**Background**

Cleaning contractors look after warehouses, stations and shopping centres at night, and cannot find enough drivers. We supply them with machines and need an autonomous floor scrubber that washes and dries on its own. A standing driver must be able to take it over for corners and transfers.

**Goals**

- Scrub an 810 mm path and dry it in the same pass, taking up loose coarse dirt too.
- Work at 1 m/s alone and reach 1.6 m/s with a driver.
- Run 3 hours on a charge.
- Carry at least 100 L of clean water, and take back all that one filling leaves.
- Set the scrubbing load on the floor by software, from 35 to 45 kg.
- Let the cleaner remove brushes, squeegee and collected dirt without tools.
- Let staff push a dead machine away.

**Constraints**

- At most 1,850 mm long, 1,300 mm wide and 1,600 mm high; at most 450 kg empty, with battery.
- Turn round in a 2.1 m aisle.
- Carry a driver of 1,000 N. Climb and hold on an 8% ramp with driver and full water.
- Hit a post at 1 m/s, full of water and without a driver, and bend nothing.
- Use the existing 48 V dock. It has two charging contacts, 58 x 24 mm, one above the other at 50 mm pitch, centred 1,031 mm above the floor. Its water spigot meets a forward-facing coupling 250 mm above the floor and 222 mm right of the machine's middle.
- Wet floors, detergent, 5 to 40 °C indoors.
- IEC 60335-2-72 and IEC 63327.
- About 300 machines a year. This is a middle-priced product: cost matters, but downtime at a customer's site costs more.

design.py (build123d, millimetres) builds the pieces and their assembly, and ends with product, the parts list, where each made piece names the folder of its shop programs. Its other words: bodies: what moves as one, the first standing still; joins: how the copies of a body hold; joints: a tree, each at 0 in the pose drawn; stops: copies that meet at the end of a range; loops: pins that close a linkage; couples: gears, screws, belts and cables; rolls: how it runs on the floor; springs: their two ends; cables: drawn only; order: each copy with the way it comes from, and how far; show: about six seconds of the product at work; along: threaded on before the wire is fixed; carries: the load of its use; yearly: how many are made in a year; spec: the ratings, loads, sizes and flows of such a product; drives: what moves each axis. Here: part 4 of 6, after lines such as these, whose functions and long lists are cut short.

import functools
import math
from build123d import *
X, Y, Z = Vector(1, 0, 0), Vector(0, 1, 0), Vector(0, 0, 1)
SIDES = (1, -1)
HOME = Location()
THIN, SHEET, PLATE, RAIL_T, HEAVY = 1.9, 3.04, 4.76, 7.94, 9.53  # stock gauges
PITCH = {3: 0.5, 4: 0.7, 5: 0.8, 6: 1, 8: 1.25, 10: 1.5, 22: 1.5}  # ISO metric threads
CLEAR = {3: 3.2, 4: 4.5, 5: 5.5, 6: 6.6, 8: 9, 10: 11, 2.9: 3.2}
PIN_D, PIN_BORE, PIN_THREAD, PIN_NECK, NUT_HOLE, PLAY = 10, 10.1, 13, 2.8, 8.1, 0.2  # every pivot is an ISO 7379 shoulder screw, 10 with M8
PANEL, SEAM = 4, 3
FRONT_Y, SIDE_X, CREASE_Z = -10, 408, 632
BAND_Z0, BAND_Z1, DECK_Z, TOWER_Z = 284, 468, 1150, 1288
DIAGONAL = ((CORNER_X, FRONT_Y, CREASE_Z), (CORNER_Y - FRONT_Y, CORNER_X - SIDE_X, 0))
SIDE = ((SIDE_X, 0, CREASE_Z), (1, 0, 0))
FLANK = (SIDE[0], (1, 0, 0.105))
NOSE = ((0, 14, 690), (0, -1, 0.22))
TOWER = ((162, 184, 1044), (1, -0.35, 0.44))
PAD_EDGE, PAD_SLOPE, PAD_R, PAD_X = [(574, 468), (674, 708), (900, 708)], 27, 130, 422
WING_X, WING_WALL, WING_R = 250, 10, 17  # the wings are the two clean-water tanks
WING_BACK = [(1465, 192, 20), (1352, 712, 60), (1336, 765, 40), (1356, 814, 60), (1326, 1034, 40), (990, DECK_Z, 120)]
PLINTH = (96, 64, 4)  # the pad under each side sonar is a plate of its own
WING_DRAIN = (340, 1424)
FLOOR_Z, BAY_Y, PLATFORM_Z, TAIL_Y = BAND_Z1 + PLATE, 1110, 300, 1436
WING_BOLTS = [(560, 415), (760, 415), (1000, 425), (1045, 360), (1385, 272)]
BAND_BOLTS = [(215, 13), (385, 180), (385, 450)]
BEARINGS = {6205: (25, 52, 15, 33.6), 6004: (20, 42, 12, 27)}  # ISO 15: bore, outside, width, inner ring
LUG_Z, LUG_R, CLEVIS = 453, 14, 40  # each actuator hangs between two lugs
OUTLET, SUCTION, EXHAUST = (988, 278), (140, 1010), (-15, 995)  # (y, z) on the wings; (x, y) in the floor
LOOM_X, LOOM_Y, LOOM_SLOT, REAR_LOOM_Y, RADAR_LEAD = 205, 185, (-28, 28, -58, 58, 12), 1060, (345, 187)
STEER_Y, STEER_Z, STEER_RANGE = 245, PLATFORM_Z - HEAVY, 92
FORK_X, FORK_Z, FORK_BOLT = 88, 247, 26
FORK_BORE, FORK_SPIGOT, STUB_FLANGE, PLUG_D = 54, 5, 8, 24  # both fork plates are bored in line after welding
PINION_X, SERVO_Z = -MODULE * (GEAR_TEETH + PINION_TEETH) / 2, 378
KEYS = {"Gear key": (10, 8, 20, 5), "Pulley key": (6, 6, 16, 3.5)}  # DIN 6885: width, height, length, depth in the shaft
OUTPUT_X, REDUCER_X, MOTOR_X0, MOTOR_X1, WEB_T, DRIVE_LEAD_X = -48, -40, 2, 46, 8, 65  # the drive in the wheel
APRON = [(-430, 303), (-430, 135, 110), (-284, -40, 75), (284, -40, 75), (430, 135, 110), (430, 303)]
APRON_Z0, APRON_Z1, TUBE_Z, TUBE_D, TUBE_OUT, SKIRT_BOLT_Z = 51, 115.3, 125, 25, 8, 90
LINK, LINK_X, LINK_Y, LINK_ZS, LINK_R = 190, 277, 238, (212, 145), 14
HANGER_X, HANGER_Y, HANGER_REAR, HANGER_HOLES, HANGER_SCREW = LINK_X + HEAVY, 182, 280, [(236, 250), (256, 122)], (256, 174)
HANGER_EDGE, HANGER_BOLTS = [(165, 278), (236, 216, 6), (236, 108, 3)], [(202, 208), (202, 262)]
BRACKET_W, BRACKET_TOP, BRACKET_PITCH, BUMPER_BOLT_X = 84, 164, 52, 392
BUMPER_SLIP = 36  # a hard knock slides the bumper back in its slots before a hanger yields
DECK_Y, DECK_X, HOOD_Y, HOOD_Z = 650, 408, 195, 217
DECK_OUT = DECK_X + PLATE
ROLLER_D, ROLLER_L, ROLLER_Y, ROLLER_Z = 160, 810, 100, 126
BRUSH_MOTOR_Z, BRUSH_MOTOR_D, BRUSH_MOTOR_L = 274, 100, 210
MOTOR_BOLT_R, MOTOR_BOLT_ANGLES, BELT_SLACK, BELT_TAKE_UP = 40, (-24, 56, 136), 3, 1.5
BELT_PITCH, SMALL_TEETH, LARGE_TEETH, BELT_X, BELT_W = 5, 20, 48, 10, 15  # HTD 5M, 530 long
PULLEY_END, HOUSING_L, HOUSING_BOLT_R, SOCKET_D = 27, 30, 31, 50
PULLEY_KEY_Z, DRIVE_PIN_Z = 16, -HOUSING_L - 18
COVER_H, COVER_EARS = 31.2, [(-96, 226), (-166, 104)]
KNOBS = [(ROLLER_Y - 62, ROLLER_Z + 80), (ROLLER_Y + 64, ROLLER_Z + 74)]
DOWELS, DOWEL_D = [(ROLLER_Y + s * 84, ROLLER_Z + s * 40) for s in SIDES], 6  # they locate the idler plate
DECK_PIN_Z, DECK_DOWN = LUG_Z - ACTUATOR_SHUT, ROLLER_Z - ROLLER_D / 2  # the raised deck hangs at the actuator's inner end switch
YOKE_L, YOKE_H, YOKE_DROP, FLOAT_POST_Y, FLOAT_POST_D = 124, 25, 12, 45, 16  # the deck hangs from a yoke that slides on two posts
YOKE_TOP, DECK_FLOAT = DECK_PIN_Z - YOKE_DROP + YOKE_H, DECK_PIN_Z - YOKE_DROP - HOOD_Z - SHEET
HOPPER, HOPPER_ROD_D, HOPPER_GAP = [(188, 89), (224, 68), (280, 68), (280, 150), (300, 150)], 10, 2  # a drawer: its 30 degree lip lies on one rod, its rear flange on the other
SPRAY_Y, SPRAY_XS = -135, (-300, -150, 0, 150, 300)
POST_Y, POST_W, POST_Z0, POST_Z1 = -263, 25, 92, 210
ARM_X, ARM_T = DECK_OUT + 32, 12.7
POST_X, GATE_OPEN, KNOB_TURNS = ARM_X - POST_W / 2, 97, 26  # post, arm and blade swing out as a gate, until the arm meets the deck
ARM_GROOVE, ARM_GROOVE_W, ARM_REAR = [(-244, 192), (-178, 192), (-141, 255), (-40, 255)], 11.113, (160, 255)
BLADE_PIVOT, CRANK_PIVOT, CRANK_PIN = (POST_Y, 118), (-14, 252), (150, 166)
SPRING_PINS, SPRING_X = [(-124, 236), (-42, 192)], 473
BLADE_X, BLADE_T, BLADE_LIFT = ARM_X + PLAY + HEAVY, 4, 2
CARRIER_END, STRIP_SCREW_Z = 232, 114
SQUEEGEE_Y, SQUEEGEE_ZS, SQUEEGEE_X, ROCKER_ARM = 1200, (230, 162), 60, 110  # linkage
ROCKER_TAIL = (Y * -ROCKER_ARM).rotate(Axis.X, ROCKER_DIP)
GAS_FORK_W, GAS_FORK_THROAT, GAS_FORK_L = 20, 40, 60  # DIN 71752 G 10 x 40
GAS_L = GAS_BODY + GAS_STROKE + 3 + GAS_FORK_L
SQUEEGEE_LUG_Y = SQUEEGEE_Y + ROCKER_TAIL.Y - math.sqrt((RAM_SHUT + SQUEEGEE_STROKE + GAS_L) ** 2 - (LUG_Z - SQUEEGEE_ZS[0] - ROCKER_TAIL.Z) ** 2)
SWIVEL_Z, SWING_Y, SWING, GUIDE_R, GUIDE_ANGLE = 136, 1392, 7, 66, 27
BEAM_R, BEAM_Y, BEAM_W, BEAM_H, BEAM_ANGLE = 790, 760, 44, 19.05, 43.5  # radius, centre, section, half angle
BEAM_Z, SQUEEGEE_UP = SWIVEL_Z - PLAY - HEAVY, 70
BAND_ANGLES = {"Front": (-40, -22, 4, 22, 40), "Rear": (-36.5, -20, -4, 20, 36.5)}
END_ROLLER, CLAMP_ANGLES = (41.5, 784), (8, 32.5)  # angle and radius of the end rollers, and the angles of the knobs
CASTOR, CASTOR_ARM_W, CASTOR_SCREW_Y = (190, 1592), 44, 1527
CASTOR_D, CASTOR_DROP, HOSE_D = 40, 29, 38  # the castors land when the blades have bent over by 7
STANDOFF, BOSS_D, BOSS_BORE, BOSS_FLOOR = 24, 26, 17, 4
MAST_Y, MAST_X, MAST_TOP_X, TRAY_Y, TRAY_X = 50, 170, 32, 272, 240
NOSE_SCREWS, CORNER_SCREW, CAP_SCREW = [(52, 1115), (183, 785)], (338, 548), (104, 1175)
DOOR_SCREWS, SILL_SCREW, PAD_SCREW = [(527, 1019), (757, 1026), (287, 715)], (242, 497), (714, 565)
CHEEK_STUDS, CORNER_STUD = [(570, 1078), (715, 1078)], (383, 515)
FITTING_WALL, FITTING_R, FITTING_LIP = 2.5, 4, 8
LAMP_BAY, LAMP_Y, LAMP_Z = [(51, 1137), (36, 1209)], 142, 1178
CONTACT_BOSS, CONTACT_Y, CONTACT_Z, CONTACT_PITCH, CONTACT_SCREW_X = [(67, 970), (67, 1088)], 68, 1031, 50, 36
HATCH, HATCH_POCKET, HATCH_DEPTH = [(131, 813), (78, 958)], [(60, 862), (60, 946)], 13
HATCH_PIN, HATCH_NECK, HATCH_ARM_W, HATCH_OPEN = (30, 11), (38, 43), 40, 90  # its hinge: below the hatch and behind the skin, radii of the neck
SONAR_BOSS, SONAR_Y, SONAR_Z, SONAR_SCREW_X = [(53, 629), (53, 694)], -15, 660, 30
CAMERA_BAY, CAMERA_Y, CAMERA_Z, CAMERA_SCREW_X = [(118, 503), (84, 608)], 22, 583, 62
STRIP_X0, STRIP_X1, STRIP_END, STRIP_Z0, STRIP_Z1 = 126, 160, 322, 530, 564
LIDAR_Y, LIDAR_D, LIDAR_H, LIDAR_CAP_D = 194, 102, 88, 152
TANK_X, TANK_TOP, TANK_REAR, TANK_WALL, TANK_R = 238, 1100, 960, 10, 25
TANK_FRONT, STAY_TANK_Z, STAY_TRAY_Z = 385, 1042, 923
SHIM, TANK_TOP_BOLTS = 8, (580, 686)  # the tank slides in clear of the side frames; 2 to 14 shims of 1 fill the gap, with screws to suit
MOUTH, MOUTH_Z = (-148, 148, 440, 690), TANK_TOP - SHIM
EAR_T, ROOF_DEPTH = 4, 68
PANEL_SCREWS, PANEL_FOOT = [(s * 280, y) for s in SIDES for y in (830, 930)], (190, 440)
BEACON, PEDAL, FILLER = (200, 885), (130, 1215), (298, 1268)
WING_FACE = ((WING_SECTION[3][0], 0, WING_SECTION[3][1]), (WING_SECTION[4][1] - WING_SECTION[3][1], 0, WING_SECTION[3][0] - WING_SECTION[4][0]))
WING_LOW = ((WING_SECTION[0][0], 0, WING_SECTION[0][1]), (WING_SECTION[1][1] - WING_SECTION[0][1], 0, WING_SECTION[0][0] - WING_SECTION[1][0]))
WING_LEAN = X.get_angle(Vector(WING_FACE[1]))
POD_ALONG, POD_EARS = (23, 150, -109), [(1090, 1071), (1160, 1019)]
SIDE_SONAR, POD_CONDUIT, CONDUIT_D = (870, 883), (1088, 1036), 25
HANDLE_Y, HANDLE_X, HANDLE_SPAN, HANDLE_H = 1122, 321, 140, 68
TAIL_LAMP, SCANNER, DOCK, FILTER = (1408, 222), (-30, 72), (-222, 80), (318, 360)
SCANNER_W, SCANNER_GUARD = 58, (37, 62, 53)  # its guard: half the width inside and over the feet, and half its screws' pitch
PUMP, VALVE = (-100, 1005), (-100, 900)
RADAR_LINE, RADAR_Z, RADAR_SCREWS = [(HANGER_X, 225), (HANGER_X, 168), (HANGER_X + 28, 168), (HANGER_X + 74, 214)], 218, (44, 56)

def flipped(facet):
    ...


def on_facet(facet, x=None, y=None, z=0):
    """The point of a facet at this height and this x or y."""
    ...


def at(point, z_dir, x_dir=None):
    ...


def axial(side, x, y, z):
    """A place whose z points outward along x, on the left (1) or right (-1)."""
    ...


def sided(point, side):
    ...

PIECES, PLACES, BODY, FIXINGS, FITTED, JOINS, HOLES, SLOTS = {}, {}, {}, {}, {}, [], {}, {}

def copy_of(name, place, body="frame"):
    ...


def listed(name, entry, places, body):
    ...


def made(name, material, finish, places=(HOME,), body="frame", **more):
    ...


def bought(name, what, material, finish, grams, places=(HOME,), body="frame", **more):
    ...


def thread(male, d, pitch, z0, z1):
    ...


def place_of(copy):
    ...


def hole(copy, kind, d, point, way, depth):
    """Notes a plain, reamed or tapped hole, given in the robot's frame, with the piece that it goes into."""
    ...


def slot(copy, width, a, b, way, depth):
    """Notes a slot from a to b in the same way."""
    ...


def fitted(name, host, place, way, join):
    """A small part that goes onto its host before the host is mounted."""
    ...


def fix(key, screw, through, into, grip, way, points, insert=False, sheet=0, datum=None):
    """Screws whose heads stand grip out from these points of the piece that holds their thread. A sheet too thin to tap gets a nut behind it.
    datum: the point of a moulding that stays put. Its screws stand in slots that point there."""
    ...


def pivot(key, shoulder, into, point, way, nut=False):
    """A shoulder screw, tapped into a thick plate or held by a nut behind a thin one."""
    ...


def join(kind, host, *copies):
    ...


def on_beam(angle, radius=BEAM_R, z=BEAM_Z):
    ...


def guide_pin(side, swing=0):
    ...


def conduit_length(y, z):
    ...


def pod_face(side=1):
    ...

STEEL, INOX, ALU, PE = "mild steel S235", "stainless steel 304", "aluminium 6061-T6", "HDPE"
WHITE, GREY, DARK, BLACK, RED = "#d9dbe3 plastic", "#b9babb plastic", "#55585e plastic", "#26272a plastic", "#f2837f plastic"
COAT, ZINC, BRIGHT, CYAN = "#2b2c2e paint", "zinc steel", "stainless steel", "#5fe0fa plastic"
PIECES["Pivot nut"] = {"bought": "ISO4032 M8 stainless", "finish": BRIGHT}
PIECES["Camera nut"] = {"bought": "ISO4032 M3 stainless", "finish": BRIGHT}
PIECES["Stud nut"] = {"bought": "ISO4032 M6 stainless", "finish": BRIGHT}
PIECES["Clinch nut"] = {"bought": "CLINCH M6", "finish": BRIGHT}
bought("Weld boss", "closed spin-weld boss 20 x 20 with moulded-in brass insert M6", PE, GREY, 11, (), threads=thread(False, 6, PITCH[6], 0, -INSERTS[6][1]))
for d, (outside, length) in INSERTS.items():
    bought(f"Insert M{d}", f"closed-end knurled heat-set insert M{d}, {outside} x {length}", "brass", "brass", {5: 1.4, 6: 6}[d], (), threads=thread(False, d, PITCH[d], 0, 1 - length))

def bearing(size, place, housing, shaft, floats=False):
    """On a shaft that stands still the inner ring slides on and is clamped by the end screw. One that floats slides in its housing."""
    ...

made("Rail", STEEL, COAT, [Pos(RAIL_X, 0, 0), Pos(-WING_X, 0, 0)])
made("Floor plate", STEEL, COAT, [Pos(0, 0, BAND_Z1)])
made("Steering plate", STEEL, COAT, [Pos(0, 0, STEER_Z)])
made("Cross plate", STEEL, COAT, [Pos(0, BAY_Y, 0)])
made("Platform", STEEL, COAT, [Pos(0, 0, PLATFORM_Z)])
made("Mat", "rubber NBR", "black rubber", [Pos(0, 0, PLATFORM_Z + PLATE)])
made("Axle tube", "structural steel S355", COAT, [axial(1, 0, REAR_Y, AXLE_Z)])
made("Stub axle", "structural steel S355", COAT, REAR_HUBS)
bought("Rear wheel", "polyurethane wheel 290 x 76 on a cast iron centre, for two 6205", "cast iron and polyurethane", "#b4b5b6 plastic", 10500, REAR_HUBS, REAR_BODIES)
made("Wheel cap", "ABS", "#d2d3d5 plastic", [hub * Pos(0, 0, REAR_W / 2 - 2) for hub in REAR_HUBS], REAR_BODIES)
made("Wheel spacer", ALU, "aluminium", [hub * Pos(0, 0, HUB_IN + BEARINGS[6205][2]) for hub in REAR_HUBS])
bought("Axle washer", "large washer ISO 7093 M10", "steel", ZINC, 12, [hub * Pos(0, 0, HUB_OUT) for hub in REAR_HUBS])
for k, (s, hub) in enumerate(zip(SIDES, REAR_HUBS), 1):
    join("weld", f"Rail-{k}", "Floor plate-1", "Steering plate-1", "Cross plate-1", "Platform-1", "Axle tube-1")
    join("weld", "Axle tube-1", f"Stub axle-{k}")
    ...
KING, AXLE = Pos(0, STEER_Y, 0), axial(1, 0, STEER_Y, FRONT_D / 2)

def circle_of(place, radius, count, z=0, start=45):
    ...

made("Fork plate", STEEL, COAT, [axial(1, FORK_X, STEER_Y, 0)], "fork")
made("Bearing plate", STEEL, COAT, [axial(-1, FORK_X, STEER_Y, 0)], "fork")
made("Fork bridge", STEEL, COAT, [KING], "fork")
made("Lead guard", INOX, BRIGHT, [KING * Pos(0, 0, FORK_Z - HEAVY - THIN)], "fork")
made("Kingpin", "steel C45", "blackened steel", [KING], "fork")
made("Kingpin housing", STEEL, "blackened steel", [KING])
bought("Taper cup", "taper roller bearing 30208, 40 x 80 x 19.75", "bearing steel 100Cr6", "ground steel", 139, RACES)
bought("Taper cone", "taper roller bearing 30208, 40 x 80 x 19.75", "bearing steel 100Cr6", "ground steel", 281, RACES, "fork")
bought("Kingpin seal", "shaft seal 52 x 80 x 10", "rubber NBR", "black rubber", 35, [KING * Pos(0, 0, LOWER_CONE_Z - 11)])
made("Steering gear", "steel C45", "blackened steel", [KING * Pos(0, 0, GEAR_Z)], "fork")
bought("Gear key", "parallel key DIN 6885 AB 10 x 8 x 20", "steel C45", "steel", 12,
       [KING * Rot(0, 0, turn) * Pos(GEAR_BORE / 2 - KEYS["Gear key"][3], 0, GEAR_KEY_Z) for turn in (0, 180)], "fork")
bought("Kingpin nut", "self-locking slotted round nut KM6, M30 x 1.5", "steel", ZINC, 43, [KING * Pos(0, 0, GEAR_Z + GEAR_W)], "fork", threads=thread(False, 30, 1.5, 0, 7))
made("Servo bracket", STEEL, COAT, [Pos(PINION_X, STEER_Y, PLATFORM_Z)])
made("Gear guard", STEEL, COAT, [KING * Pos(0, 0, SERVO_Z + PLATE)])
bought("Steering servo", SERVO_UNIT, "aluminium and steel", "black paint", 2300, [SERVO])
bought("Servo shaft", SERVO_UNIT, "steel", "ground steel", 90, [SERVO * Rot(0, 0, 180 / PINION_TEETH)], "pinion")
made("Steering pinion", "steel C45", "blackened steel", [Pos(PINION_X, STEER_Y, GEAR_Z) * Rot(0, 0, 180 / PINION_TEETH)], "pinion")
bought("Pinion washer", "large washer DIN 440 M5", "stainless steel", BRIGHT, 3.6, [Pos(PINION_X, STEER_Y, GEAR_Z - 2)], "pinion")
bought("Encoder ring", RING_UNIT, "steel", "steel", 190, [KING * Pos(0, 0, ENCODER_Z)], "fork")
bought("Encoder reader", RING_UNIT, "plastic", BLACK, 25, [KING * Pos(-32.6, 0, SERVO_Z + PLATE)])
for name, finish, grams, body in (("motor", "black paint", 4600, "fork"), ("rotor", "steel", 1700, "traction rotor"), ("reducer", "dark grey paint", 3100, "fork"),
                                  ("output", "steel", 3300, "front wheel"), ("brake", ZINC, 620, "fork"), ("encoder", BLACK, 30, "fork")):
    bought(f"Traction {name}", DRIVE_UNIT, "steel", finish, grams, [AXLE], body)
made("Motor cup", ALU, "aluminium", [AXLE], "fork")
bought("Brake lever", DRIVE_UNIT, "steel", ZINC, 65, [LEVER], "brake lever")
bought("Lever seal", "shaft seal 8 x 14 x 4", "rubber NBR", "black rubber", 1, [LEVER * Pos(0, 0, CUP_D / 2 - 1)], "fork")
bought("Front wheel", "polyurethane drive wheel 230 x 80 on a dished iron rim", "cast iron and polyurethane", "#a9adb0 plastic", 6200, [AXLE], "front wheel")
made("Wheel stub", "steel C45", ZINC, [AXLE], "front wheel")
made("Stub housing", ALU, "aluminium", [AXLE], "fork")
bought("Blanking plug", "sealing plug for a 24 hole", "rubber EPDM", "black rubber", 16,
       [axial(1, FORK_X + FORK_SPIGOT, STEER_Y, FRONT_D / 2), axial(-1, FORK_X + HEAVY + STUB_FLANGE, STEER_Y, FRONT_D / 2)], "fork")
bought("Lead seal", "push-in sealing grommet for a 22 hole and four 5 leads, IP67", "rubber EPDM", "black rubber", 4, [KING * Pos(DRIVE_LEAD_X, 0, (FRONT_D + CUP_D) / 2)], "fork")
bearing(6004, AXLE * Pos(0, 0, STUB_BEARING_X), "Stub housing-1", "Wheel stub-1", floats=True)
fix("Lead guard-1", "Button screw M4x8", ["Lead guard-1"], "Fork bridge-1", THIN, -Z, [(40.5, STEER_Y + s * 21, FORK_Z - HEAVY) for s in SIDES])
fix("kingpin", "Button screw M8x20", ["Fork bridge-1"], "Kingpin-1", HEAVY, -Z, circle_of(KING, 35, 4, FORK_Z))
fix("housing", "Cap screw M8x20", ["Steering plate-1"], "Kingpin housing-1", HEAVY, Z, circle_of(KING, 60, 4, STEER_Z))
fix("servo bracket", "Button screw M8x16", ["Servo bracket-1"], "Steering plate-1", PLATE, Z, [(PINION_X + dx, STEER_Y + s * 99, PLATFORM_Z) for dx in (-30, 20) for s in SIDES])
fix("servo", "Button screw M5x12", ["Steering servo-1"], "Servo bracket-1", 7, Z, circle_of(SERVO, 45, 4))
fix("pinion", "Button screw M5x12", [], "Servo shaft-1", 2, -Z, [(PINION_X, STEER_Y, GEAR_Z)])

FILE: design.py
fix("Gear guard-1", "Button screw M4x8", ["Gear guard-1"], "Servo bracket-1", THIN, Z, [(PINION_X, STEER_Y + s * 54, SERVO_Z + PLATE) for s in SIDES])
fix("reader", "Button screw M4x16", ["Encoder reader-1"], "Servo bracket-1", 12, Z, [(-46, STEER_Y + s * 14, SERVO_Z + PLATE) for s in SIDES])
fix("motor cup", "Button screw M6x16", ["Motor cup-1"], "Traction motor-1", 6, X, circle_of(AXLE, 70, 6, MOTOR_X1, 0))
fix("front wheel", "Button screw M8x25", ["Wheel stub-1", "Front wheel-1"], "Traction output-1", WEB_T + 6, -X, circle_of(AXLE, 38, 5, OUTPUT_X))
fix("fork", "Button screw M8x20", ["Fork plate-1"], "Motor cup-1", HEAVY, X, circle_of(AXLE, FORK_BOLT * math.sqrt(2), 4, FORK_X))
fix("Stub housing-1", "Button screw M8x20", ["Stub housing-1"], "Bearing plate-1", STUB_FLANGE, -X, circle_of(AXLE, FORK_BOLT * math.sqrt(2), 4, -FORK_X - HEAVY))

# ---- Parts list: bumper
HANDS = ("left", "right")
made("Apron", STEEL, COAT)
made("Bumper plate", STEEL, COAT, [Pos(0, 0, APRON_Z1 - PLATE)])
made("Bumper tube", STEEL, COAT, [Pos(0, 0, TUBE_Z)])
made("Hanger face", STEEL, COAT, ())
made("Bumper bracket", STEEL, COAT, ())
bought("Tube plug", "ribbed tube plug for 25 x 2.5", "LDPE", BLACK, 5, [at((s * (APRON[-1][0] + TUBE_OUT), APRON[-1][1], TUBE_Z), Y) for s in SIDES])
bought("Skirt", "flexible strip brush, 54 back, 46 nylon bristles, cut to length", "TPE", "#232425 plastic", 600)
join("weld", "Apron-1", "Bumper plate-1", "Bumper tube-1")
join("press", "Bumper tube-1", "Tube plug-1", "Tube plug-2")
SKIRT_STUDS = [(Vector(x, APRON[2][1], SKIRT_BOLT_Z), -Y) for x in (-218, 0, 218)]
for s, hand in zip(SIDES, HANDS):
    made(f"Hanger {hand}", STEEL, COAT)
    host, turn, bolt_ys = f"Hanger {hand}-1", Rot(0, 0, 90 - 90 * s), [LINK_Y + k * BRACKET_PITCH / 2 for k in SIDES]
    face = fitted("Hanger face", host, Pos(0, HANGER_Y + HEAVY / 2, 0) * turn, -Y, "weld")
    bracket = copy_of("Bumper bracket", Pos(0, LINK_Y, 0) * turn)
    fix("hangers", "Cap screw M10x20", [host], "Steering plate-1", HEAVY, -Z, [(s * x, y, STEER_Z) for x, y in HANGER_BOLTS])
    fix(host, "Button screw M8x12", [], face, 0, -Y, [(s * HANGER_SCREW[0], HANGER_Y, HANGER_SCREW[1])])
    fix(bracket, "Button screw M8x16", [bracket], host, RAIL_T, X * s, [(s * HANGER_X, y, LINK_ZS[1]) for y in bolt_ys])
    for point in (Vector(s * BUMPER_BOLT_X, y, APRON_Z1) for y in bolt_ys):
        fix(f"bumper {hand}", "Cap screw M8x25", [bracket], "Bumper plate-1", RAIL_T, Z, [point], sheet=PLATE)
        slot("Bumper plate-1", CLEAR[8], point, point - Y * BUMPER_SLIP, -Z, PLATE + 0.5)
    a, b = (Vector(s * x, y, SKIRT_BOLT_Z) for x, y, _ in APRON[3:5])
    SKIRT_STUDS += [(a + (b - a) * 0.62, (b - a).cross(Z).normalized() * s), (Vector(b.X, 272, SKIRT_BOLT_Z), X * s)]
for point, out in SKIRT_STUDS:
    FIXINGS.setdefault("skirt studs", []).append((copy_of("Button screw M6x16", at(point - out * SHEET, -out)), -out, 21))
    FIXINGS.setdefault("skirt", []).append((copy_of("Stud nut", at(point + out * 2, out)), out, 14))
    for copy in ("Skirt-1", "Apron-1"):
        hole(copy, "plain", CLEAR[6], point + out * 2, -out, SHEET + 2.5)


# ---- Parts list: deck
DECK = Pos(0, DECK_Y, 0)
ROLLERS = {1: "front roller", -1: "rear roller"}
LIFT_UNIT = "electric linear actuator 24 V 2.5 A, 1100 N, 16 mm/s, stroke 75, self-locking, adjustable end switches, position potentiometer, rod with eye or tapped end, IP65"


def plate_at(side, x, t, y=0, z=0):
    """The place of a plate t thick, drawn from x = 0, whose inner face stands x from the middle."""
    return Pos(x if side > 0 else -x - t, y, z)


def bushed(name, place, body):
    copy = copy_of(name, place, body)
    for y in (0, LINK):
        fitted("Bush", copy, place * at(Y * y, X), X, "press")


def clevis_pin(key, middle, through, width=CLEVIS):
    """A shoulder screw right through a clevis. Its shoulder bears in both cheeks, and the thread only carries the nut."""
    end, body = middle - X * (width / 2), BODY[through]
    FIXINGS[key] = [(copy_of(f"Shoulder screw {width}", at(end, X), body), X, width + PIN_THREAD + 5), (copy_of("Pivot nut", at(end, -X), body), -X, 16)]
    hole(through, "plain", PIN_BORE, end, X, width + 0.5)


def actuator(name, top, foot, rod="Actuator rod"):
    way = (foot - top).normalized()
    lugs = [copy_of("Actuator lug", Pos(top) * plate_at(s, CLEVIS / 2 - HEAVY, HEAVY)) for s in SIDES]
    copy_of("Actuator body", at(top, way, X.cross(way)), f"{name} actuator")
    copy_of(rod, at(foot, way, X.cross(way)), f"{name} rod")
    join("weld", "Floor plate-1", *lugs)
    clevis_pin(f"{name} actuator top", top, lugs[-1])


made("Actuator lug", STEEL, COAT, ())
made("Link", STEEL, COAT, ())
bought("Bush", "plain bush 10 x 12 x 9.5, plastic", "acetal", "grey plastic", 0.5, ())
bought("Actuator body", LIFT_UNIT, "aluminium and zinc", "aluminium", 700, ())
for name in ("Actuator rod", "Tapped rod"):
    bought(name, LIFT_UNIT, "stainless steel", "chrome", 220, ())
made("Hood", INOX, COAT, [DECK], "deck")
made("Link lug", INOX, COAT, [plate_at(s, LINK_X, PLATE, DECK_Y) for s in SIDES], "deck")
DECK_PIN = Vector(0, DECK_Y, DECK_PIN_Z)
FLOAT_SEATS = [Vector(0, DECK_Y + s * FLOAT_POST_Y, YOKE_TOP) for s in SIDES]
made("Lift yoke", ALU, "aluminium", [at((0, DECK_Y, YOKE_TOP - YOKE_H / 2), Y, X)], "deck yoke")
made("Float post", "stainless steel 303", BRIGHT, [Pos(0, seat.Y, 0) for seat in FLOAT_SEATS], "deck")
made("Hood doubler", INOX, BRIGHT, [DECK * Pos(0, 0, HOOD_Z - PLATE)], "deck")
bought("Yoke bush", "plain bush 16 x 18 x 25, plastic", "acetal", "grey plastic", 2, ())
bought("Float spring", "compression spring 2.5 x 28, free length 82, 3.2 N/mm, ends closed and ground", "stainless steel", BRIGHT, 26, [Pos(seat) for seat in FLOAT_SEATS], "deck")
hole("Lift yoke-1", "plain", 22, (0, DECK_Y, YOKE_TOP), -Z, YOKE_H + 0.5)
for k, seat in enumerate(FLOAT_SEATS, 1):
    hole("Lift yoke-1", "reamed", FLOAT_POST_D + 2, seat, -Z, YOKE_H + 0.5)
    fitted("Yoke bush", "Lift yoke-1", at(seat, -Z), Z, "press")
    fix("Hood doubler-1", "Button screw M8x20", ["Hood doubler-1", "Hood-1"], f"Float post-{k}", PLATE + SHEET, -Z, [(0, seat.Y, HOOD_Z + SHEET)])
actuator("deck", Vector(0, DECK_Y, LUG_Z), DECK_PIN)
clevis_pin("deck actuator foot", DECK_PIN, "Lift yoke-1")
bought("Spray bar", "spray manifold with five jets, 8 hose tail", "PP", BLACK, 210, [Pos(0, DECK_Y + SPRAY_Y, HOOD_Z + SHEET)], "deck")
fix("spray bar", "Button screw M6x12", ["Spray bar-1"], "Hood-1", 4, Z, [(s * 334, DECK_Y + SPRAY_Y, HOOD_Z + SHEET) for s in SIDES], sheet=SHEET)
made("Hopper", INOX, BRIGHT, [DECK], "hopper")
made("Hopper face", INOX, BRIGHT, [DECK], "hopper")
a, b, _, c, _ = (Vector(0, DECK_Y + y, z) for y, z in HOPPER)
made("Hopper rod", INOX, BRIGHT, [at(p + way * (HOPPER_ROD_D / 2), X) for p, way in ((a + (b - a) / 4, (b - a).cross(X).normalized()), (c, Y - Z))], "deck")
join("weld", "Hopper-1", "Hopper face-1")
ENDS = [axial(s, DECK_X, DECK_Y, 0) for s in SIDES]
MOTORS, DRIVEN, IDLE = ([end * Pos(*p) for end in ENDS] for p in ((0, BRUSH_MOTOR_Z), (-ROLLER_Y, ROLLER_Z), (ROLLER_Y, ROLLER_Z, PLATE)))
ROTORS, DRIVEN_BY = [f"{r} motor" for r in ROLLERS.values()], list(ROLLERS.values())
bought("Brush motor", "brushless motor 48 V 600 W, 1800 rpm, IP65", "aluminium and steel", "black paint", 4600, MOTORS, "deck")
bought("Brush rotor", "brushless motor 48 V 600 W, 1800 rpm, IP65", "steel", "steel", 2400, MOTORS, ROTORS)
bought("Motor pulley", "timing pulley HTD 5M, 20 teeth, 15 belt, bore 12, keyway", "aluminium", "aluminium", 40, MOTORS, ROTORS)
bought("Roller pulley", "timing pulley HTD 5M, 48 teeth, 15 belt, bore 20, keyway", "aluminium", "aluminium", 210, DRIVEN, DRIVEN_BY)
bought("Belt", "timing belt round-tooth 5 mm, 15 wide, endless, 530 long, 106 teeth", "rubber CR", "black rubber", 32, [end * Pos(0, 0, BELT_X) for end in ENDS], "deck")
made("Belt cover", "ABS", DARK, [end * Pos(0, 0, PLATE) for end in ENDS], "deck")
made("Roller housing", ALU, "aluminium", DRIVEN + IDLE, "deck")
made("Drive spindle", "stainless steel 303", BRIGHT, DRIVEN, DRIVEN_BY)
made("Idler spindle", "stainless steel 303", BRIGHT, IDLE, DRIVEN_BY[::-1])
made("Spindle spacer", "stainless steel 303", BRIGHT, [p * Pos(0, 0, BEARINGS[6004][2] - HOUSING_L) for p in DRIVEN + IDLE], DRIVEN_BY + DRIVEN_BY[::-1])
listed("Drive pin", {"bought": "ISO2338 8x70"}, [p * at((0, -35, DRIVE_PIN_Z), Y) for p in DRIVEN], DRIVEN_BY)
bought("Pulley key", "parallel key DIN 6885 A 6 x 6 x 16", "steel C45", "steel", 4, [p * Pos(10 - KEYS["Pulley key"][3], 0, PULLEY_KEY_Z) for p in DRIVEN], DRIVEN_BY)
bought("Spindle washer", "large washer ISO 7093 M8", "stainless steel", BRIGHT, 6, [p * Pos(0, 0, PULLEY_END) for p in DRIVEN] + IDLE, DRIVEN_BY + DRIVEN_BY[::-1])
bought("Roller", "cylindrical scrub brush 160 x 810, nylon bristles on a PP core", "nylon bristles", "#3a3b3d plastic", 3600, [p * Pos(0, 0, -DECK_X) for p in DRIVEN], DRIVEN_BY)
made("Idler plate", INOX, BRIGHT, [end * Pos(0, 0, PLATE) for end in ENDS], "deck")
bought("Plate dowel", "half-length grooved pin ISO 8745 6 x 10", "stainless steel", BRIGHT, 2.2, ())
GATES, BLADES, CRANKS = ([f"{hand} {body}" for hand in HANDS] for body in ("gate", "blade", "crank"))
POSTS = [Pos(s * POST_X, DECK_Y + POST_Y, 0) * Rot(0, 0, 90 - 90 * s) for s in SIDES]
made("Blade post", ALU, "aluminium", POSTS, GATES)
made("Gate lug", INOX, BRIGHT, [post * Pos(0, 0, z) for post in POSTS for z in (POST_Z0 - PLAY - HEAVY, POST_Z1 + PLAY)], "deck")
made("Arm spacer", INOX, BRIGHT, [axial(s, DECK_OUT, DECK_Y + ARM_REAR[0], ARM_REAR[1]) for s in SIDES], "deck")
made("Crank", STEEL, "#4a4b4e paint", [plate_at(s, ARM_X + ARM_T + PLAY, HEAVY, DECK_Y) for s in SIDES], CRANKS)
made("Blade carrier", STEEL, COAT, [plate_at(s, ARM_X + PLAY, HEAVY, DECK_Y) for s in SIDES], BLADES)
made("Side blade", "rubber NR", RED, [plate_at(s, BLADE_X, BLADE_T, DECK_Y) for s in SIDES], BLADES)
made("Clamp strip", STEEL, "#4a4b4e paint", [plate_at(s, BLADE_X + BLADE_T, PLATE, DECK_Y) for s in SIDES], BLADES)
bought("Spring pin", "grooved spring anchor pin DIN 1469 6 x 25", "stainless steel", BRIGHT, 5, ())
bought("Blade spring", "extension spring 1.6 x 11, free length 75, 2.4 N/mm", "stainless steel", BRIGHT, 20, ())
SPRING_ENDS = {s: [Vector(s * SPRING_X, DECK_Y + y, z) for y, z in SPRING_PINS] for s in SIDES}
TENSIONERS = []
for k, (s, hand, end) in enumerate(zip(SIDES, HANDS, ENDS), 1):
    plate, arm, out = f"Deck end {hand}-1", f"Side arm {hand}-1", X * s
    spot = lambda x, y, z: (s * x, DECK_Y + y, z)
    made(f"Deck end {hand}", INOX, BRIGHT, [DECK], "deck")
    made(f"Side arm {hand}", ALU, "aluminium", [DECK], f"{hand} gate")
    join("weld", "Hood-1", plate, f"Link lug-{k}")
    join("weld", plate, "Hopper rod-1", "Hopper rod-2", f"Arm spacer-{k}", f"Gate lug-{2 * k - 1}", f"Gate lug-{2 * k}")
    join("weld", f"Blade post-{k}", arm)
    join("press", f"Brush rotor-{k}", f"Motor pulley-{k}")
    join("press", f"Drive spindle-{k}", f"Drive pin-{k}")
    for n, z in enumerate(LINK_ZS, 1):
        bushed("Link", plate_at(s, LINK_X - PLAY - HEAVY, HEAVY, LINK_Y, z), f"{hand} deck link {n}")
        pivot("deck links", 10, f"Hanger {hand}-1", (s * LINK_X, LINK_Y, z), -out)
        pivot("deck lugs", 10, f"Link lug-{k}", (s * LINK_X, LINK_Y + LINK, z), -out, nut=True)
    for place, housing, spindle, on, top in ((DRIVEN[k - 1], k, f"Drive spindle-{k}", plate, PULLEY_END), (IDLE[k - 1], k + 2, f"Idler spindle-{k}", f"Idler plate-{k}", 0)):
        for z in (-HOUSING_L, -BEARINGS[6004][2]):
            bearing(6004, place * Pos(0, 0, z), f"Roller housing-{housing}", spindle)
        fix(f"Roller housing-{housing}", "Button screw M5x12", [on], f"Roller housing-{housing}", PLATE, out, circle_of(place, HOUSING_BOLT_R, 3))
        fix(spindle, "Button screw M8x12", [], spindle, 2.5, out, [(place * Pos(0, 0, top - 0.5)).position])
    fix(f"brush motor {k}", "Button screw M6x16", [], f"Brush motor-{k}", PLATE, out, [circle_of(MOTORS[k - 1], MOTOR_BOLT_R, 1, 0, a)[0] for a in MOTOR_BOLT_ANGLES])
    fix(f"belt cover {k}", "Button screw M5x8", [f"Belt cover-{k}"], plate, 2.5, out, [(end * Pos(*ear, PLATE)).position for ear in COVER_EARS])
    fix(f"idler {k}", "Star knob", [f"Idler plate-{k}"], plate, PLATE, out, [(end * Pos(*knob, PLATE)).position for knob in KNOBS], sheet=PLATE)
    for dowel in DOWELS:
        fitted("Plate dowel", plate, end * Pos(*dowel), out, "press")
        for copy, d in ((plate, DOWEL_D), (f"Idler plate-{k}", DOWEL_D + 0.1)):
            hole(copy, "plain", d, (end * Pos(*dowel)).position, out, 2 * PLATE + 0.5)
    for z, way in ((POST_Z0, -Z), (POST_Z1, Z)):
        pivot(f"post {k}", 10, f"Blade post-{k}", spot(POST_X, POST_Y, z), way)
    fix(f"arm {k}", "Gate knob", [arm], f"Arm spacer-{k}", ARM_T, out, [spot(ARM_X, *ARM_REAR)])
    BODY[f"Gate knob-{k}"] = f"{hand} gate knob"
    tail = spot(BLADE_X - HEAVY / 2, CARRIER_END, STRIP_SCREW_Z)
    fix(f"tensioner {k}", "Cap screw M6x25", [], f"Blade carrier-{k}", 15, Y, [tail])
    TENSIONERS.append((f"Cap screw M6x25-{k}", copy_of("Stud nut", at(tail, Y, Z), f"{hand} blade")))
    fix(f"strip {k}", "Button screw M5x20", [f"Blade carrier-{k}", f"Side blade-{k}"], f"Clamp strip-{k}", HEAVY + BLADE_T, -out, [spot(BLADE_X + BLADE_T, y, STRIP_SCREW_Z) for y in (-200, 0, 200)])
    pivot(f"carrier {k}", 10, f"Blade post-{k}", spot(ARM_X, *BLADE_PIVOT), out)
    pivot(f"crank {k}", 10, arm, spot(ARM_X + ARM_T, *CRANK_PIVOT), out)
    pivot(f"crank {k}", 16, f"Blade carrier-{k}", spot(BLADE_X, *CRANK_PIN), out)
    for host, point in zip((arm, f"Crank-{k}"), SPRING_ENDS[s]):
        fitted("Spring pin", host, at(point, out), out, "press")
    copy_of("Blade spring", at(SPRING_ENDS[s][0], SPRING_ENDS[s][1] - SPRING_ENDS[s][0], X), f"{hand} gate")

# ---- Parts list: squeegee
BEAM, PORT = Pos(0, BEAM_Y, 0), on_beam(0, z=SWIVEL_Z - PLAY)
SQUEEGEE_LINKS = [("Rocker", 1, SQUEEGEE_ZS[0], "rocker"), ("Link", -1, SQUEEGEE_ZS[0], "squeegee link 1"), ("Link", 1, SQUEEGEE_ZS[1], "squeegee link 2"), ("Link", -1, SQUEEGEE_ZS[1], "squeegee link 3")]
made("Pivot plate", STEEL, COAT, [plate_at(s, SQUEEGEE_X - HEAVY, HEAVY) for s in SIDES])
made("Rocker", STEEL, COAT, ())
made("Swivel bracket", STEEL, COAT, body="swivel")
for name, s, z, body in SQUEEGEE_LINKS:
    bushed(name, plate_at(s, SQUEEGEE_X + PLAY, HEAVY, SQUEEGEE_Y, z), body)
    pivot("squeegee links", 10, f"Pivot plate-{1 if s > 0 else 2}", (s * SQUEEGEE_X, SQUEEGEE_Y, z), X * s)
    pivot("squeegee links", 10, "Swivel bracket-1", (s * SQUEEGEE_X, SQUEEGEE_Y + LINK, z), X * s, nut=True)
# The squeegee's weight puts 260 to 420 N on the gas spring, which stays right out. A foot on the raised squeegee pushes it in, and the squeegee
# sinks onto its castors: the actuator and the pin get 810 N at most.
GAS_UNIT, ROCKER_X = "gas spring 10/22, stroke 40, 600 N, M8 stud and fork end 10 x 40", SQUEEGEE_X + PLAY + HEAVY / 2
ROCKER_TOP, ROCKER_FOOT = Vector(ROCKER_X, SQUEEGEE_LUG_Y, LUG_Z), Vector(ROCKER_X, SQUEEGEE_Y, SQUEEGEE_ZS[0]) + ROCKER_TAIL
STRUT = (ROCKER_FOOT - ROCKER_TOP).normalized()
GAS_SEAT = ROCKER_FOOT - STRUT * GAS_L
actuator("squeegee", ROCKER_TOP, GAS_SEAT, "Tapped rod")
bought("Gas spring tube", GAS_UNIT, "steel", "black paint", 100, [at(GAS_SEAT, STRUT, X.cross(STRUT))], "squeegee rod", threads=thread(True, 8, PITCH[8], 0, -10))
bought("Gas spring rod", GAS_UNIT, "steel", "chrome", 170, [at(ROCKER_FOOT, STRUT, X.cross(STRUT))], "relief rod")
hole("Tapped rod-1", "tapped", 8, GAS_SEAT, -STRUT, 13)
clevis_pin("squeegee actuator foot", ROCKER_FOOT, "Gas spring rod-1", GAS_FORK_W)
made("Swing plate", STEEL, COAT, [Pos(0, 0, BEAM_Z)], "squeegee")
made("Suction stub", INOX, COAT, [Pos(PORT)], "squeegee")
made("Squeegee beam", ALU, "#4a4b4e paint", [BEAM], "squeegee")
hole("Squeegee beam-1", "plain", 32, on_beam(0), -Z, BEAM_H + 1)
for s, name in ((-1, "Front"), (1, "Rear")):
    made(f"{name} blade", "rubber NR", RED, [BEAM], "squeegee")
    made(f"{name} band", INOX, "#4a4b4e paint" if s < 0 else BRIGHT, [BEAM], "squeegee")
    for angle in BAND_ANGLES[name]:
        fix(f"{name} band", "Button screw M5x16", [f"{name} band-1", f"{name} blade-1"], "Squeegee beam-1", BLADE_T + THIN, (Y * s).rotate(Axis.Z, -angle), [on_beam(angle, BEAM_R + s * BEAM_W / 2, BEAM_Z - 12)])
fix("beam", "Yellow knob", [], "Squeegee beam-1", HEAVY, Z, [on_beam(s * a) for s in SIDES for a in CLAMP_ANGLES])
END_ROLLERS, CASTORS = [on_beam(s * END_ROLLER[0], END_ROLLER[1]) for s in SIDES], [Vector(s * CASTOR[0], CASTOR[1], BEAM_Z) for s in SIDES]
bought("End roller", "bumper roller 100 x 28, bore 10", "polyurethane", BLACK, 240, [Pos(p + Z * PLAY) for p in END_ROLLERS], [f"{hand} end roller" for hand in HANDS])
made("Castor arm", STEEL, COAT, [Pos(p) for p in CASTORS], "squeegee")
bought("Castor fork", "fixed castor 40 x 20 with M8 stem", "stainless steel", BRIGHT, 70, [Pos(p) for p in CASTORS], "squeegee", threads=thread(True, 8, 1.25, 0, 20))
bought("Castor wheel", "fixed castor 40 x 20 with M8 stem", "polyurethane", DARK, 45, [at(p - Z * CASTOR_DROP, X) for p in CASTORS], [f"{hand} castor" for hand in HANDS])
bought("Hose elbow", "hose cuff elbow 38", "TPE", DARK, 70, [Pos(PORT + Z * 35) * Rot(0, 0, -35)], "squeegee")
join("weld", "Swing plate-1", "Suction stub-1")
join("press", "Suction stub-1", "Hose elbow-1")
pivot("swing", 10, "Swivel bracket-1", (0, SWING_Y, SWIVEL_Z), -Z, nut=True)
for k, s in enumerate(SIDES, 1):
    join("weld", f"Pivot plate-{k}", "Axle tube-1", "Platform-1")
    pivot("swing", 10, "Swivel bracket-1", guide_pin(s) + Z * SWIVEL_Z, -Z, nut=True)
    hole("Squeegee beam-1", "tapped", 8, END_ROLLERS[k - 1], -Z, BEAM_H + 0.5)
    pivot("end rollers", 40, "Squeegee beam-1", END_ROLLERS[k - 1], Z)
    fix("castor arms", "Button screw M6x20", [f"Castor arm-{k}"], "Squeegee beam-1", HEAVY, Z, [(s * CASTOR[0] + dx, CASTOR_SCREW_Y, BEAM_Z) for dx in (-12, 12)])
    hole(f"Castor arm-{k}", "tapped", 8, CASTORS[k - 1], Z, 14)
    FIXINGS.setdefault("castors", []).append((copy_of("Pivot nut", Pos(CASTORS[k - 1] + Z * HEAVY), "squeegee"), Z, 14))


# ---- Parts list: covers
def spots(place, *points):
    return [(place * Pos(*p)).position for p in points]


def pair(place, half, z=0):
    return spots(place, (half, 0, z), (-half, 0, z))


def mount(name, host, place, screw, grip, half, behind=False, insert=False, lead=0):
    """A unit held by two screws, through its own flange or from behind the host's wall, with a hole for its lead."""
    copy, out = copy_of(name, place, BODY[host]), Plane(place).z_dir
    fix(copy, screw, [host if behind else copy], copy if behind else host, grip, -out if behind else out, pair(place, half), insert)
    FITTED.setdefault(host, []).append((copy, out))
    if lead:
        hole(host, "plain", lead, place.position, -out, 10)
    return copy


def screwed_in(name, host, place, wall=0):
    """A switch or fitting with an M22 x 1.5 barrel. In a thin wall it is held by its nut."""
    out = Plane(place).z_dir
    FITTED.setdefault(host, []).append((copy_of(name, place), out))
    PIECES[name]["threads"] = thread(True, 22, PITCH[22], 0, -10)
    hole(host, *(("plain", 22.5) if wall else ("tapped", 22)), place.position, -out, 13)
    if wall:
        FITTED[host].append((copy_of("Button nut", at(place.position - out * wall, -out)), -out))


def on_slope(x, y):
    """A place on the sloping top of a wing."""
    low, high = (Vector(x, *corner[:2]) for corner in WING_BACK[-2:])
    return at(high + (low - high) * ((y - high.Y) / (low.Y - high.Y)), X.cross(low - high), low - high)


def stud(panel, facet, point, into, name="Boss", proud=0, drilled=True):
    out = Vector(facet[1]).normalized()
    copy = fitted(name, panel, at(point - out * STANDOFF, out), -out, "glue")
    if name == "Blind boss":
        fix(panel, "Button screw M6x20", [into], copy, SHEET, -out, [point - out * STANDOFF])
    else:
        if drilled:
            hole(panel, "plain", BOSS_BORE, point + out * proud, -out, PANEL + 1)
        fix(panel, "Button screw M6x12", [], into, BOSS_FLOOR, out, [point - out * STANDOFF], sheet=SHEET)


for name in ("Nose", "Cheek left", "Cheek right", "Door", "Cap", "Lamp bay", "Camera bay", "Contact boss", "Sonar boss"):
    made(name, "ABS", WHITE)
for name in ("Boss", "Long boss", "Blind boss"):
    made(name, "ABS", DARK, ())
for name, way in (("Lamp bay", Y), ("Camera bay", Y), ("Contact boss", -Y), ("Sonar boss", -Y)):
    FITTED.setdefault("Nose-1", []).append((f"{name}-1", way))
    join("glue", "Nose-1", f"{name}-1")
made("Band", PE, DARK)
made("Lid", PE, WHITE, body="lid")
made("Recovery tank", PE, GREY)
made("Console", PE, "#3b3d40 plastic")
for name in ("Sonar conduit", "Pod conduit", "Inlet pipe", "Drain pipe", "Suction pipe", "Clean-out pipe"):
    made(name, PE, BLACK, ())
for name in ("Mast", "Tray", "Back panel"):
    made(name, STEEL, COAT)
made("Corner bracket", STEEL, COAT, ())
made("Sonar plinth", "ABS", GREY, ())
made("Mast stay", STEEL, COAT, ())
fitted("Mast stay", "Mast-1", HOME, Y, "weld")
made("Drip roof", STEEL, COAT, ())
fitted("Drip roof", "Tray-1", HOME, Z, "weld")
made("Radar bracket", STEEL, COAT, [Pos(0, 0, RADAR_Z) * Rot(0, 90 - 90 * s, 0) for s in SIDES])

for name, what, material, finish, grams in (
        ("LED tape", "sealed LED tape 24 V 3 W, self-adhesive, cut to length", "silicone", "white plastic", 12), ("Depth camera", "stereo depth camera, USB 5 V 3 W, IP65", "aluminium and glass", "#141416 plastic", 110),
        ("Sonar", "ultrasonic range sensor 24 V 0.5 W, IP67", "plastic", "#cfd1d8 plastic", 30), ("Spot lamp", "blue LED warning spot 24 V 6 W", "aluminium and glass", "#4b4a63 plastic", 90),
        ("Contact block", "charging contact block 60 V 50 A, two plates", "PA6", BLACK, 40), ("Contact plate", "charging contact block 60 V 50 A, two plates", "copper", "chrome", 40),
        ("Tail lamp", "LED marker lamp 24 V 1 W", "PC", CYAN, 25), ("Radar", "foot-guard safety radar 24 V 2 W, two OSSD outputs, IP67", "plastic", "#303133 plastic", 90),
        ("Grab handle", "bridge handle 140, M6", "PA6", BLACK, 95), ("Hose tail", "hose tail 8, M22 x 1.5, with seal", "PP", BLACK, 12), ("Filler cap", "spin-weld filler neck 60 with vented cap", PE, "blue plastic", 70),
        ("Level switch", "float level switch 24 V, M22 x 1.5, with seal", "PP", BLACK, 30), ("Drain plug", "drain plug M22 x 1.5, with seal", "PP", BLACK, 9),
        ("Clean-out port", "weld-on inspection port for 110 pipe, with screw cap and seal", PE, BLACK, 130), ("Charge socket", "touch-proof charging socket 60 V 50 A with pilot contact, IP67", "PA6", BLACK, 70),
        ("Slot grommet", "edge grommet for a 56 x 116 slot", "rubber EPDM", "black rubber", 20),
        ("Stop button", "emergency stop button 22, two break contacts, 24 V", "plastic", "red plastic", 45), ("Key switch", "key switch 22, 24 V", "zinc", "chrome", 60),
        ("Beacon", "amber LED beacon 24 V 4 W", "PC", "#f0b400 plastic", 140), ("Screen", "touch screen 7 inch, 24 V 8 W, IP65", "plastic and glass", BLACK, 480),
        ("Drain cuff", "screw-on pinch cuff for a 38 drain hose", "TPE", DARK, 55), ("Drain clip", "screw-on spring clip for a 44 hose, strip 20 x 0.8", "stainless steel", BRIGHT, 20),
        ("Tank shim", "slotted shims 35 x 30 x 1 for M6, pack of 8", "stainless steel", BRIGHT, 58),
        ("Drain cap", "expanding plug 38 with tether", "PP", BLACK, 30), ("Pedal", "drive pedal with Hall sensor and presence switch, 24 V", "PA6", BLACK, 420),
        ("Scanner", "2D safety lidar 24 V 3 W, Ethernet, two OSSD outputs", "aluminium and plastic", BLACK, 260), ("Dock coupling", "self-sealing water coupling, 12 bore", "PP", BLACK, 60),
        ("Water filter", "water tap and strainer with bowl, 8 hose tails", "PP", "#44464a plastic", 260), ("Water pump", "diaphragm water pump 24 V 30 W, 4 L/min", "plastic and steel", BLACK, 650),
        ("Junction box", "sealed CAN input and output node with USB hub, 24 V 5 A", "plastic", BLACK, 380),
        ("Grommet", "push-in grommet for a 14 hole, 5 bore", "rubber EPDM", "black rubber", 2), ("Large grommet", "push-in grommet for a 56 hole, 48 bore", "rubber EPDM", "black rubber", 12),
        ("Loom saddle", "screw-on wire saddle 54 x 44", "PA6", BLACK, 10), ("Hose cuff", "straight hose cuff 38", "TPE", DARK, 20),
        ("Turbine gasket", "vacuum motor gasket 90 x 52 x 6", "EPDM foam", "black rubber", 4),
        ("Water valve", "solenoid water valve 24 V 8 W", "plastic and steel", BLACK, 190), ("Hinge base", "torque hinge 7 N m", "zinc", "black paint", 190), ("Hinge leaf", "torque hinge 7 N m", "zinc", "black paint", 150)):
    bought(name, what, material, finish, grams, ())
for s, hand in zip(SIDES, HANDS):
    k, out, facing = HANDS.index(hand) + 1, X * s, (lambda facet: facet) if s > 0 else flipped
    wing, frame, cheek = f"Wing {hand}-1", f"Side frame {hand}-1", f"Cheek {hand}-1"
    made(f"Wing {hand}", PE, GREY)
    made(f"Side frame {hand}", STEEL, COAT)
    made(f"Light lens {hand}", "acrylic", CYAN, ())
    lens = fitted(f"Light lens {hand}", "Nose-1", HOME, -Y, "glue")
    fitted("LED tape", lens, Pos(0, 0, (STRIP_Z0 + STRIP_Z1) / 2) * Rot(0, 90 - 90 * s, 0), Y, "glue")
    normal = sided(DIAGONAL[1], s).normalized()
    corner = at(sided(on_facet(DIAGONAL, x=(CORNER_SCREW[0] + CORNER_STUD[0]) / 2, z=FLOOR_Z), s) - normal * STANDOFF, Z, Z.cross(normal))
    bracket = copy_of("Corner bracket", corner)
    fix(bracket, "Button screw M5x8", [bracket], "Floor plate-1", SHEET, Z, spots(corner, (25, 36), (-25, 36)))
    stud("Nose-1", facing(DIAGONAL), sided(on_facet(DIAGONAL, x=CORNER_SCREW[0], z=CORNER_SCREW[1]), s), bracket, drilled=False)
    stud(cheek, facing(DIAGONAL), sided(on_facet(DIAGONAL, x=CORNER_STUD[0], z=CORNER_STUD[1]), s), bracket, "Blind boss")
    stud("Cap-1", facing(TOWER), sided(on_facet(TOWER, x=CAP_SCREW[0], z=CAP_SCREW[1]), s), "Mast-1")
    for x, z in NOSE_SCREWS:
        stud("Nose-1", NOSE, on_facet(NOSE, x=s * x, z=z), "Mast-1", drilled=False)
    for y, z in CHEEK_STUDS:
        stud(cheek, facing(FLANK), sided(on_facet(FLANK, y=y, z=z), s), frame, "Blind boss")
    wing_datum, tank_datum = (s * WING_X, *WING_BOLTS[2]), (0, TANK_FRONT, FLOOR_Z)
    fix("Band-1", "Flange screw M6x16", ["Floor plate-1"], "Band-1", PLATE, Z, [(s * x, y, BAND_Z1) for x, y in BAND_BOLTS], True, datum=(0, BAND_BOLTS[1][1], BAND_Z1))
    fix(wing, "Flange screw M6x20", [f"Rail-{k}"], wing, RAIL_T, -out, [(s * WING_X, y, z) for y, z in WING_BOLTS], True, datum=wing_datum)
    fix(wing, "Flange screw M6x16", ["Floor plate-1"], wing, PLATE, Z, [(s * 330, 590, BAND_Z1)], True, datum=wing_datum)
    fix(frame, "Flange screw M6x20", [frame, "Floor plate-1"], wing, PLATE + SHEET, Z, [(s * 352, 700, BAND_Z1)], True, datum=wing_datum)
    fix(frame, "Button screw M5x8", [frame], "Floor plate-1", SHEET, Z, [(s * 352, y, FLOOR_Z) for y in (220, 265)])
    for y, way in zip(TANK_TOP_BOLTS, (-Y, Y)):
        point = (s * (TANK_X - 34), y, MOUTH_Z)
        FIXINGS.setdefault("shims", []).append((copy_of("Tank shim", at(point, Z, way)), way, 65))
        fix("Recovery tank-1", "Flange screw M6x20", [frame], "Recovery tank-1", SHEET + SHIM, Z, [point], True, datum=tank_datum)
    fix("Recovery tank-1", "Flange screw M6x16", ["Floor plate-1"], "Recovery tank-1", PLATE, -Z, [(s * 170, y, FLOOR_Z) for y in (740, 915)], True, datum=tank_datum)
    fix("Back panel-1", "Flange screw M6x12", ["Back panel-1"], wing, SHEET, Z, [(x, y, DECK_Z) for x, y in PANEL_SCREWS if x * s > 0], True, datum=wing_datum)
    fix("Back panel-1", "Button screw M5x8", ["Back panel-1"], "Cross plate-1", SHEET, Y, [(s * PANEL_FOOT[0], BAY_Y, PANEL_FOOT[1])], datum=(s * PANEL_FOOT[0], BAY_Y, DECK_Z))
    fix("Mast-1", "Button screw M5x8", ["Mast-1"], "Floor plate-1", SHEET, Z, [(s * x, MAST_Y + 28, FLOOR_Z) for x in (50, 150)])
    fix("Mast-1", "Button screw M5x10", ["Tray-1"], "Mast stay-1", PLATE, -Y, [(s * 14, TRAY_Y + PLATE, STAY_TRAY_Z)])
    fix("Recovery tank-1", "Flange screw M6x16", ["Mast stay-1"], "Recovery tank-1", PLATE, -Y, [(s * 14, TANK_FRONT, STAY_TANK_Z)], True, datum=tank_datum)
    fix("Tray-1", "Button screw M5x10", ["Tray-1"], "Floor plate-1", PLATE, Z, [(s * x, TRAY_Y + 28, FLOOR_Z) for x in (190, 225)])
    for y in (460, 840):
        saddle = copy_of("Loom saddle", at((s * LOOM_X, y, BAND_Z1), -Z, X))
        FITTED.setdefault("Floor plate-1", []).append((saddle, -Z))
        fix(saddle, "Button screw M4x8", [saddle], "Floor plate-1", EAR_T, -Z, [place_of(saddle).position])
    screwed_in("Hose tail", wing, at((s * WING_X, *OUTLET), -out))
    screwed_in("Drain plug", wing, at((s * WING_DRAIN[0], WING_DRAIN[1], WING_BACK[0][1]), -Z))
    filler = on_slope(s * FILLER[0], FILLER[1])
    fitted("Filler cap", wing, filler, Plane(filler).z_dir, "weld")
    hole(wing, "plain", 50, filler.position, -Plane(filler).z_dir, WING_WALL + 2)
    for name, spot in (("Sonar conduit", SIDE_SONAR), ("Pod conduit", POD_CONDUIT)):
        fitted(name, wing, at((s * WING_X, *spot), out), -out, "weld")
        hole(wing, "plain", CONDUIT_D, (s * WING_X, *spot), out, conduit_length(*spot) + 6)
    pad = at(sided(on_facet(WING_FACE, y=SIDE_SONAR[0], z=SIDE_SONAR[1]), s), sided(WING_FACE[1], s), Y) * Rot(0, 0, 90)
    plinth, sonar, away = copy_of("Sonar plinth", pad), copy_of("Sonar", pad * Pos(0, 0, PLINTH[2])), Plane(pad).z_dir
    FITTED[wing] += [(plinth, away), (sonar, away)]
    hole(plinth, "plain", 15, pad.position, away, PLINTH[2] + 1)
    fix(sonar, "Long tapping screw", [sonar, plinth], wing, 3 + PLINTH[2], away, pair(pad, SONAR_SCREW_X))
    mount("Tail lamp", wing, at(sided(on_facet(WING_LOW, y=TAIL_LAMP[0], z=TAIL_LAMP[1]), s) - Y * 8, sided(WING_LOW[1], s), Y), "Tapping screw", 3, 38)
    mount("Grab handle", wing, on_slope(s * HANDLE_X, HANDLE_Y), "Button screw M6x20", 8, HANDLE_SPAN / 2, insert=True)
    made(f"Pod {hand}", "ABS", BLACK, [Rot(0, -s * WING_LEAN, 0)])
    FITTED[wing].append((f"Pod {hand}-1", sided(WING_FACE[1], s).normalized()))
    fix(f"Pod {hand}-1", "Tapping screw", [f"Pod {hand}-1"], wing, FITTING_WALL, sided(WING_FACE[1], s), [sided(on_facet(WING_FACE, y=y, z=z), s) for y, z in POD_EARS])
    camera, sight = copy_of("Depth camera", pod_face(s)), Plane(pod_face(s)).z_dir
    FITTED[f"Pod {hand}-1"] = [(camera, sight)]
    for point in pair(pod_face(s), CAMERA_SCREW_X):
        FIXINGS.setdefault(camera, []).extend([(copy_of("Button screw M3x10", at(point + sight * 3, sight)), sight, 15), (copy_of("Camera nut", at(point - sight * FITTING_WALL, -sight)), -sight, 6)])
        hole(f"Pod {hand}-1", "plain", CLEAR[3], point, -sight, FITTING_WALL + 1)
    a, b = (Vector(s * x, y, RADAR_Z) for x, y in RADAR_LINE[2:])
    seat = at(b - (b - a).normalized() * 29, (b - a).cross(Z) * s, (b - a) * s)
    fitted("Grommet", "Floor plate-1", Pos(s * RADAR_LEAD[0], RADAR_LEAD[1], BAND_Z1), Z, "snap")
    fitted("Slot grommet", "Floor plate-1", Pos(s * LOOM_X, LOOM_Y, BAND_Z1), Z, "snap")
    radar = copy_of("Radar", seat)
    fix(radar, "Button screw M3x20", [radar], f"Radar bracket-{k}", 16, Plane(seat).z_dir, spots(seat, *(tuple(p.position) for p in GridLocations(*RADAR_SCREWS, 2, 2))))
    fix(f"Radar bracket-{k}", "Button screw M6x20", [f"Hanger {hand}-1"], f"Radar bracket-{k}", HEAVY, -out, [(s * HANGER_X, 212, RADAR_Z + dz) for dz in (-22, 6)], sheet=SHEET)
    FITTED[f"Hanger {hand}-1"].append((f"Radar bracket-{k}", out))
    FITTED[f"Radar bracket-{k}"].append((radar, Plane(seat).z_dir))
for y, z in DOOR_SCREWS:
    stud("Door-1", FLANK, on_facet(FLANK, y=y, z=z), "Side frame left-1")
stud("Door-1", SIDE, Vector(SIDE_X, *SILL_SCREW), "Side frame left-1")
stud("Door-1", SIDE, Vector(SIDE_X, *PAD_SCREW), "Side frame left-1", "Long boss", PAD_X - SIDE_X)

# ---- Parts list: sensors and lamps
facing_front = lambda y, z, x=0: at((x, y, z), -Y, X)
mount("Spot lamp", "Lamp bay-1", facing_front(LAMP_Y, LAMP_Z), "Button screw M4x8", FITTING_WALL, 22, behind=True, lead=8)
mount("Depth camera", "Camera bay-1", facing_front(CAMERA_Y, CAMERA_Z), "Tapping screw", 3, CAMERA_SCREW_X)
mount("Sonar", "Sonar boss-1", facing_front(SONAR_Y, SONAR_Z), "Tapping screw", 3, SONAR_SCREW_X, lead=15)
mount("Contact block", "Contact boss-1", facing_front(CONTACT_Y, CONTACT_Z), "Button screw M5x10", 4, CONTACT_SCREW_X, insert=True)
hole("Nose-1", "plain", 17, (0, SONAR_Y, SONAR_Z), Y, 30)
for z in (CONTACT_Z + CONTACT_PITCH / 2, CONTACT_Z - CONTACT_PITCH / 2):
    fitted("Contact plate", "Contact block-1", facing_front(CONTACT_Y - 2, z), -Y, "press")  # they come moulded into the block
    hole("Contact boss-1", "plain", 10, (0, CONTACT_Y, z), Y, 5)
    hole("Nose-1", "plain", 17, on_facet(NOSE, x=0, z=z), -Vector(NOSE[1]), PANEL + 1)
FLAP, FLAP_UNIT = at(on_facet(NOSE, x=0, z=HATCH[0][1]), NOSE[1], X) * Pos(0, -HATCH_PIN[0], -HATCH_PIN[1]), "concealed flap hinge with push-push catch and end stop"
made("Hatch", "ABS", WHITE, body="hatch")
bought("Hatch hinge", FLAP_UNIT, "ABS", BLACK, 14, [FLAP])
bought("Hatch arm", FLAP_UNIT, "ABS", BLACK, 28, [FLAP], "hatch")
join("glue", "Hatch arm-1", "Hatch-1")
fix("hatch hinge", "Button screw M4x8", ["Hatch hinge-1"], "Mast-1", 3, NOSE[1], pair(FLAP, 37, HATCH_PIN[1] - STANDOFF))
CHARGE_SOCKET = FLAP * Pos(0, 100, HATCH_PIN[1] - STANDOFF)  # for charging away from the dock
mount("Charge socket", "Mast-1", CHARGE_SOCKET, "Button screw M4x8", 3, 30, lead=31)
LIDAR = Pos(0, LIDAR_Y, TOWER_Z)
bought("Lidar", "3D lidar, 16 beams, 24 V 10 W, Ethernet, IP67", "aluminium and glass", "#2a2b30 plastic", 850, [LIDAR])
made("Lidar cap", ALU, "#d9dbe3 paint", [LIDAR * Pos(0, 0, LIDAR_H)])
fix("Lidar-1", "Button screw M5x16", ["Mast-1", "Cap-1"], "Lidar-1", SHEET + PANEL, -Z, spots(LIDAR, (20, 0), (-20, 0), (0, 30)))
fix("Lidar cap-1", "Button screw M6x16", [], "Lidar-1", 8, Z, spots(LIDAR, (0, 0, LIDAR_H)))
for copy in ("Mast-1", "Cap-1"):
    hole(copy, "plain", 14, (0, LIDAR_Y + 6, TOWER_Z), -Z, 8)
mount("Scanner", "Steering plate-1", at((*SCANNER, STEER_Z), -Z, X), "Button screw M5x16", HEAVY, 21, behind=True)
made("Scanner guard", STEEL, COAT, ())
mount("Scanner guard", "Steering plate-1", place_of("Scanner-1"), "Button screw M4x8", THIN, SCANNER_GUARD[2])
mount("Dock coupling", "Steering plate-1", at((*DOCK, STEER_Z), -Z, Y), "Button screw M5x16", HEAVY, 19, behind=True, lead=14)
mount("Water filter", "Floor plate-1", at((*FILTER, BAND_Z1), -Z, X), "Button screw M5x12", PLATE, 20, behind=True)
mount("Water pump", "Floor plate-1", at((*PUMP, BAND_Z1), -Z, -X), "Button screw M4x8", EAR_T, 43)
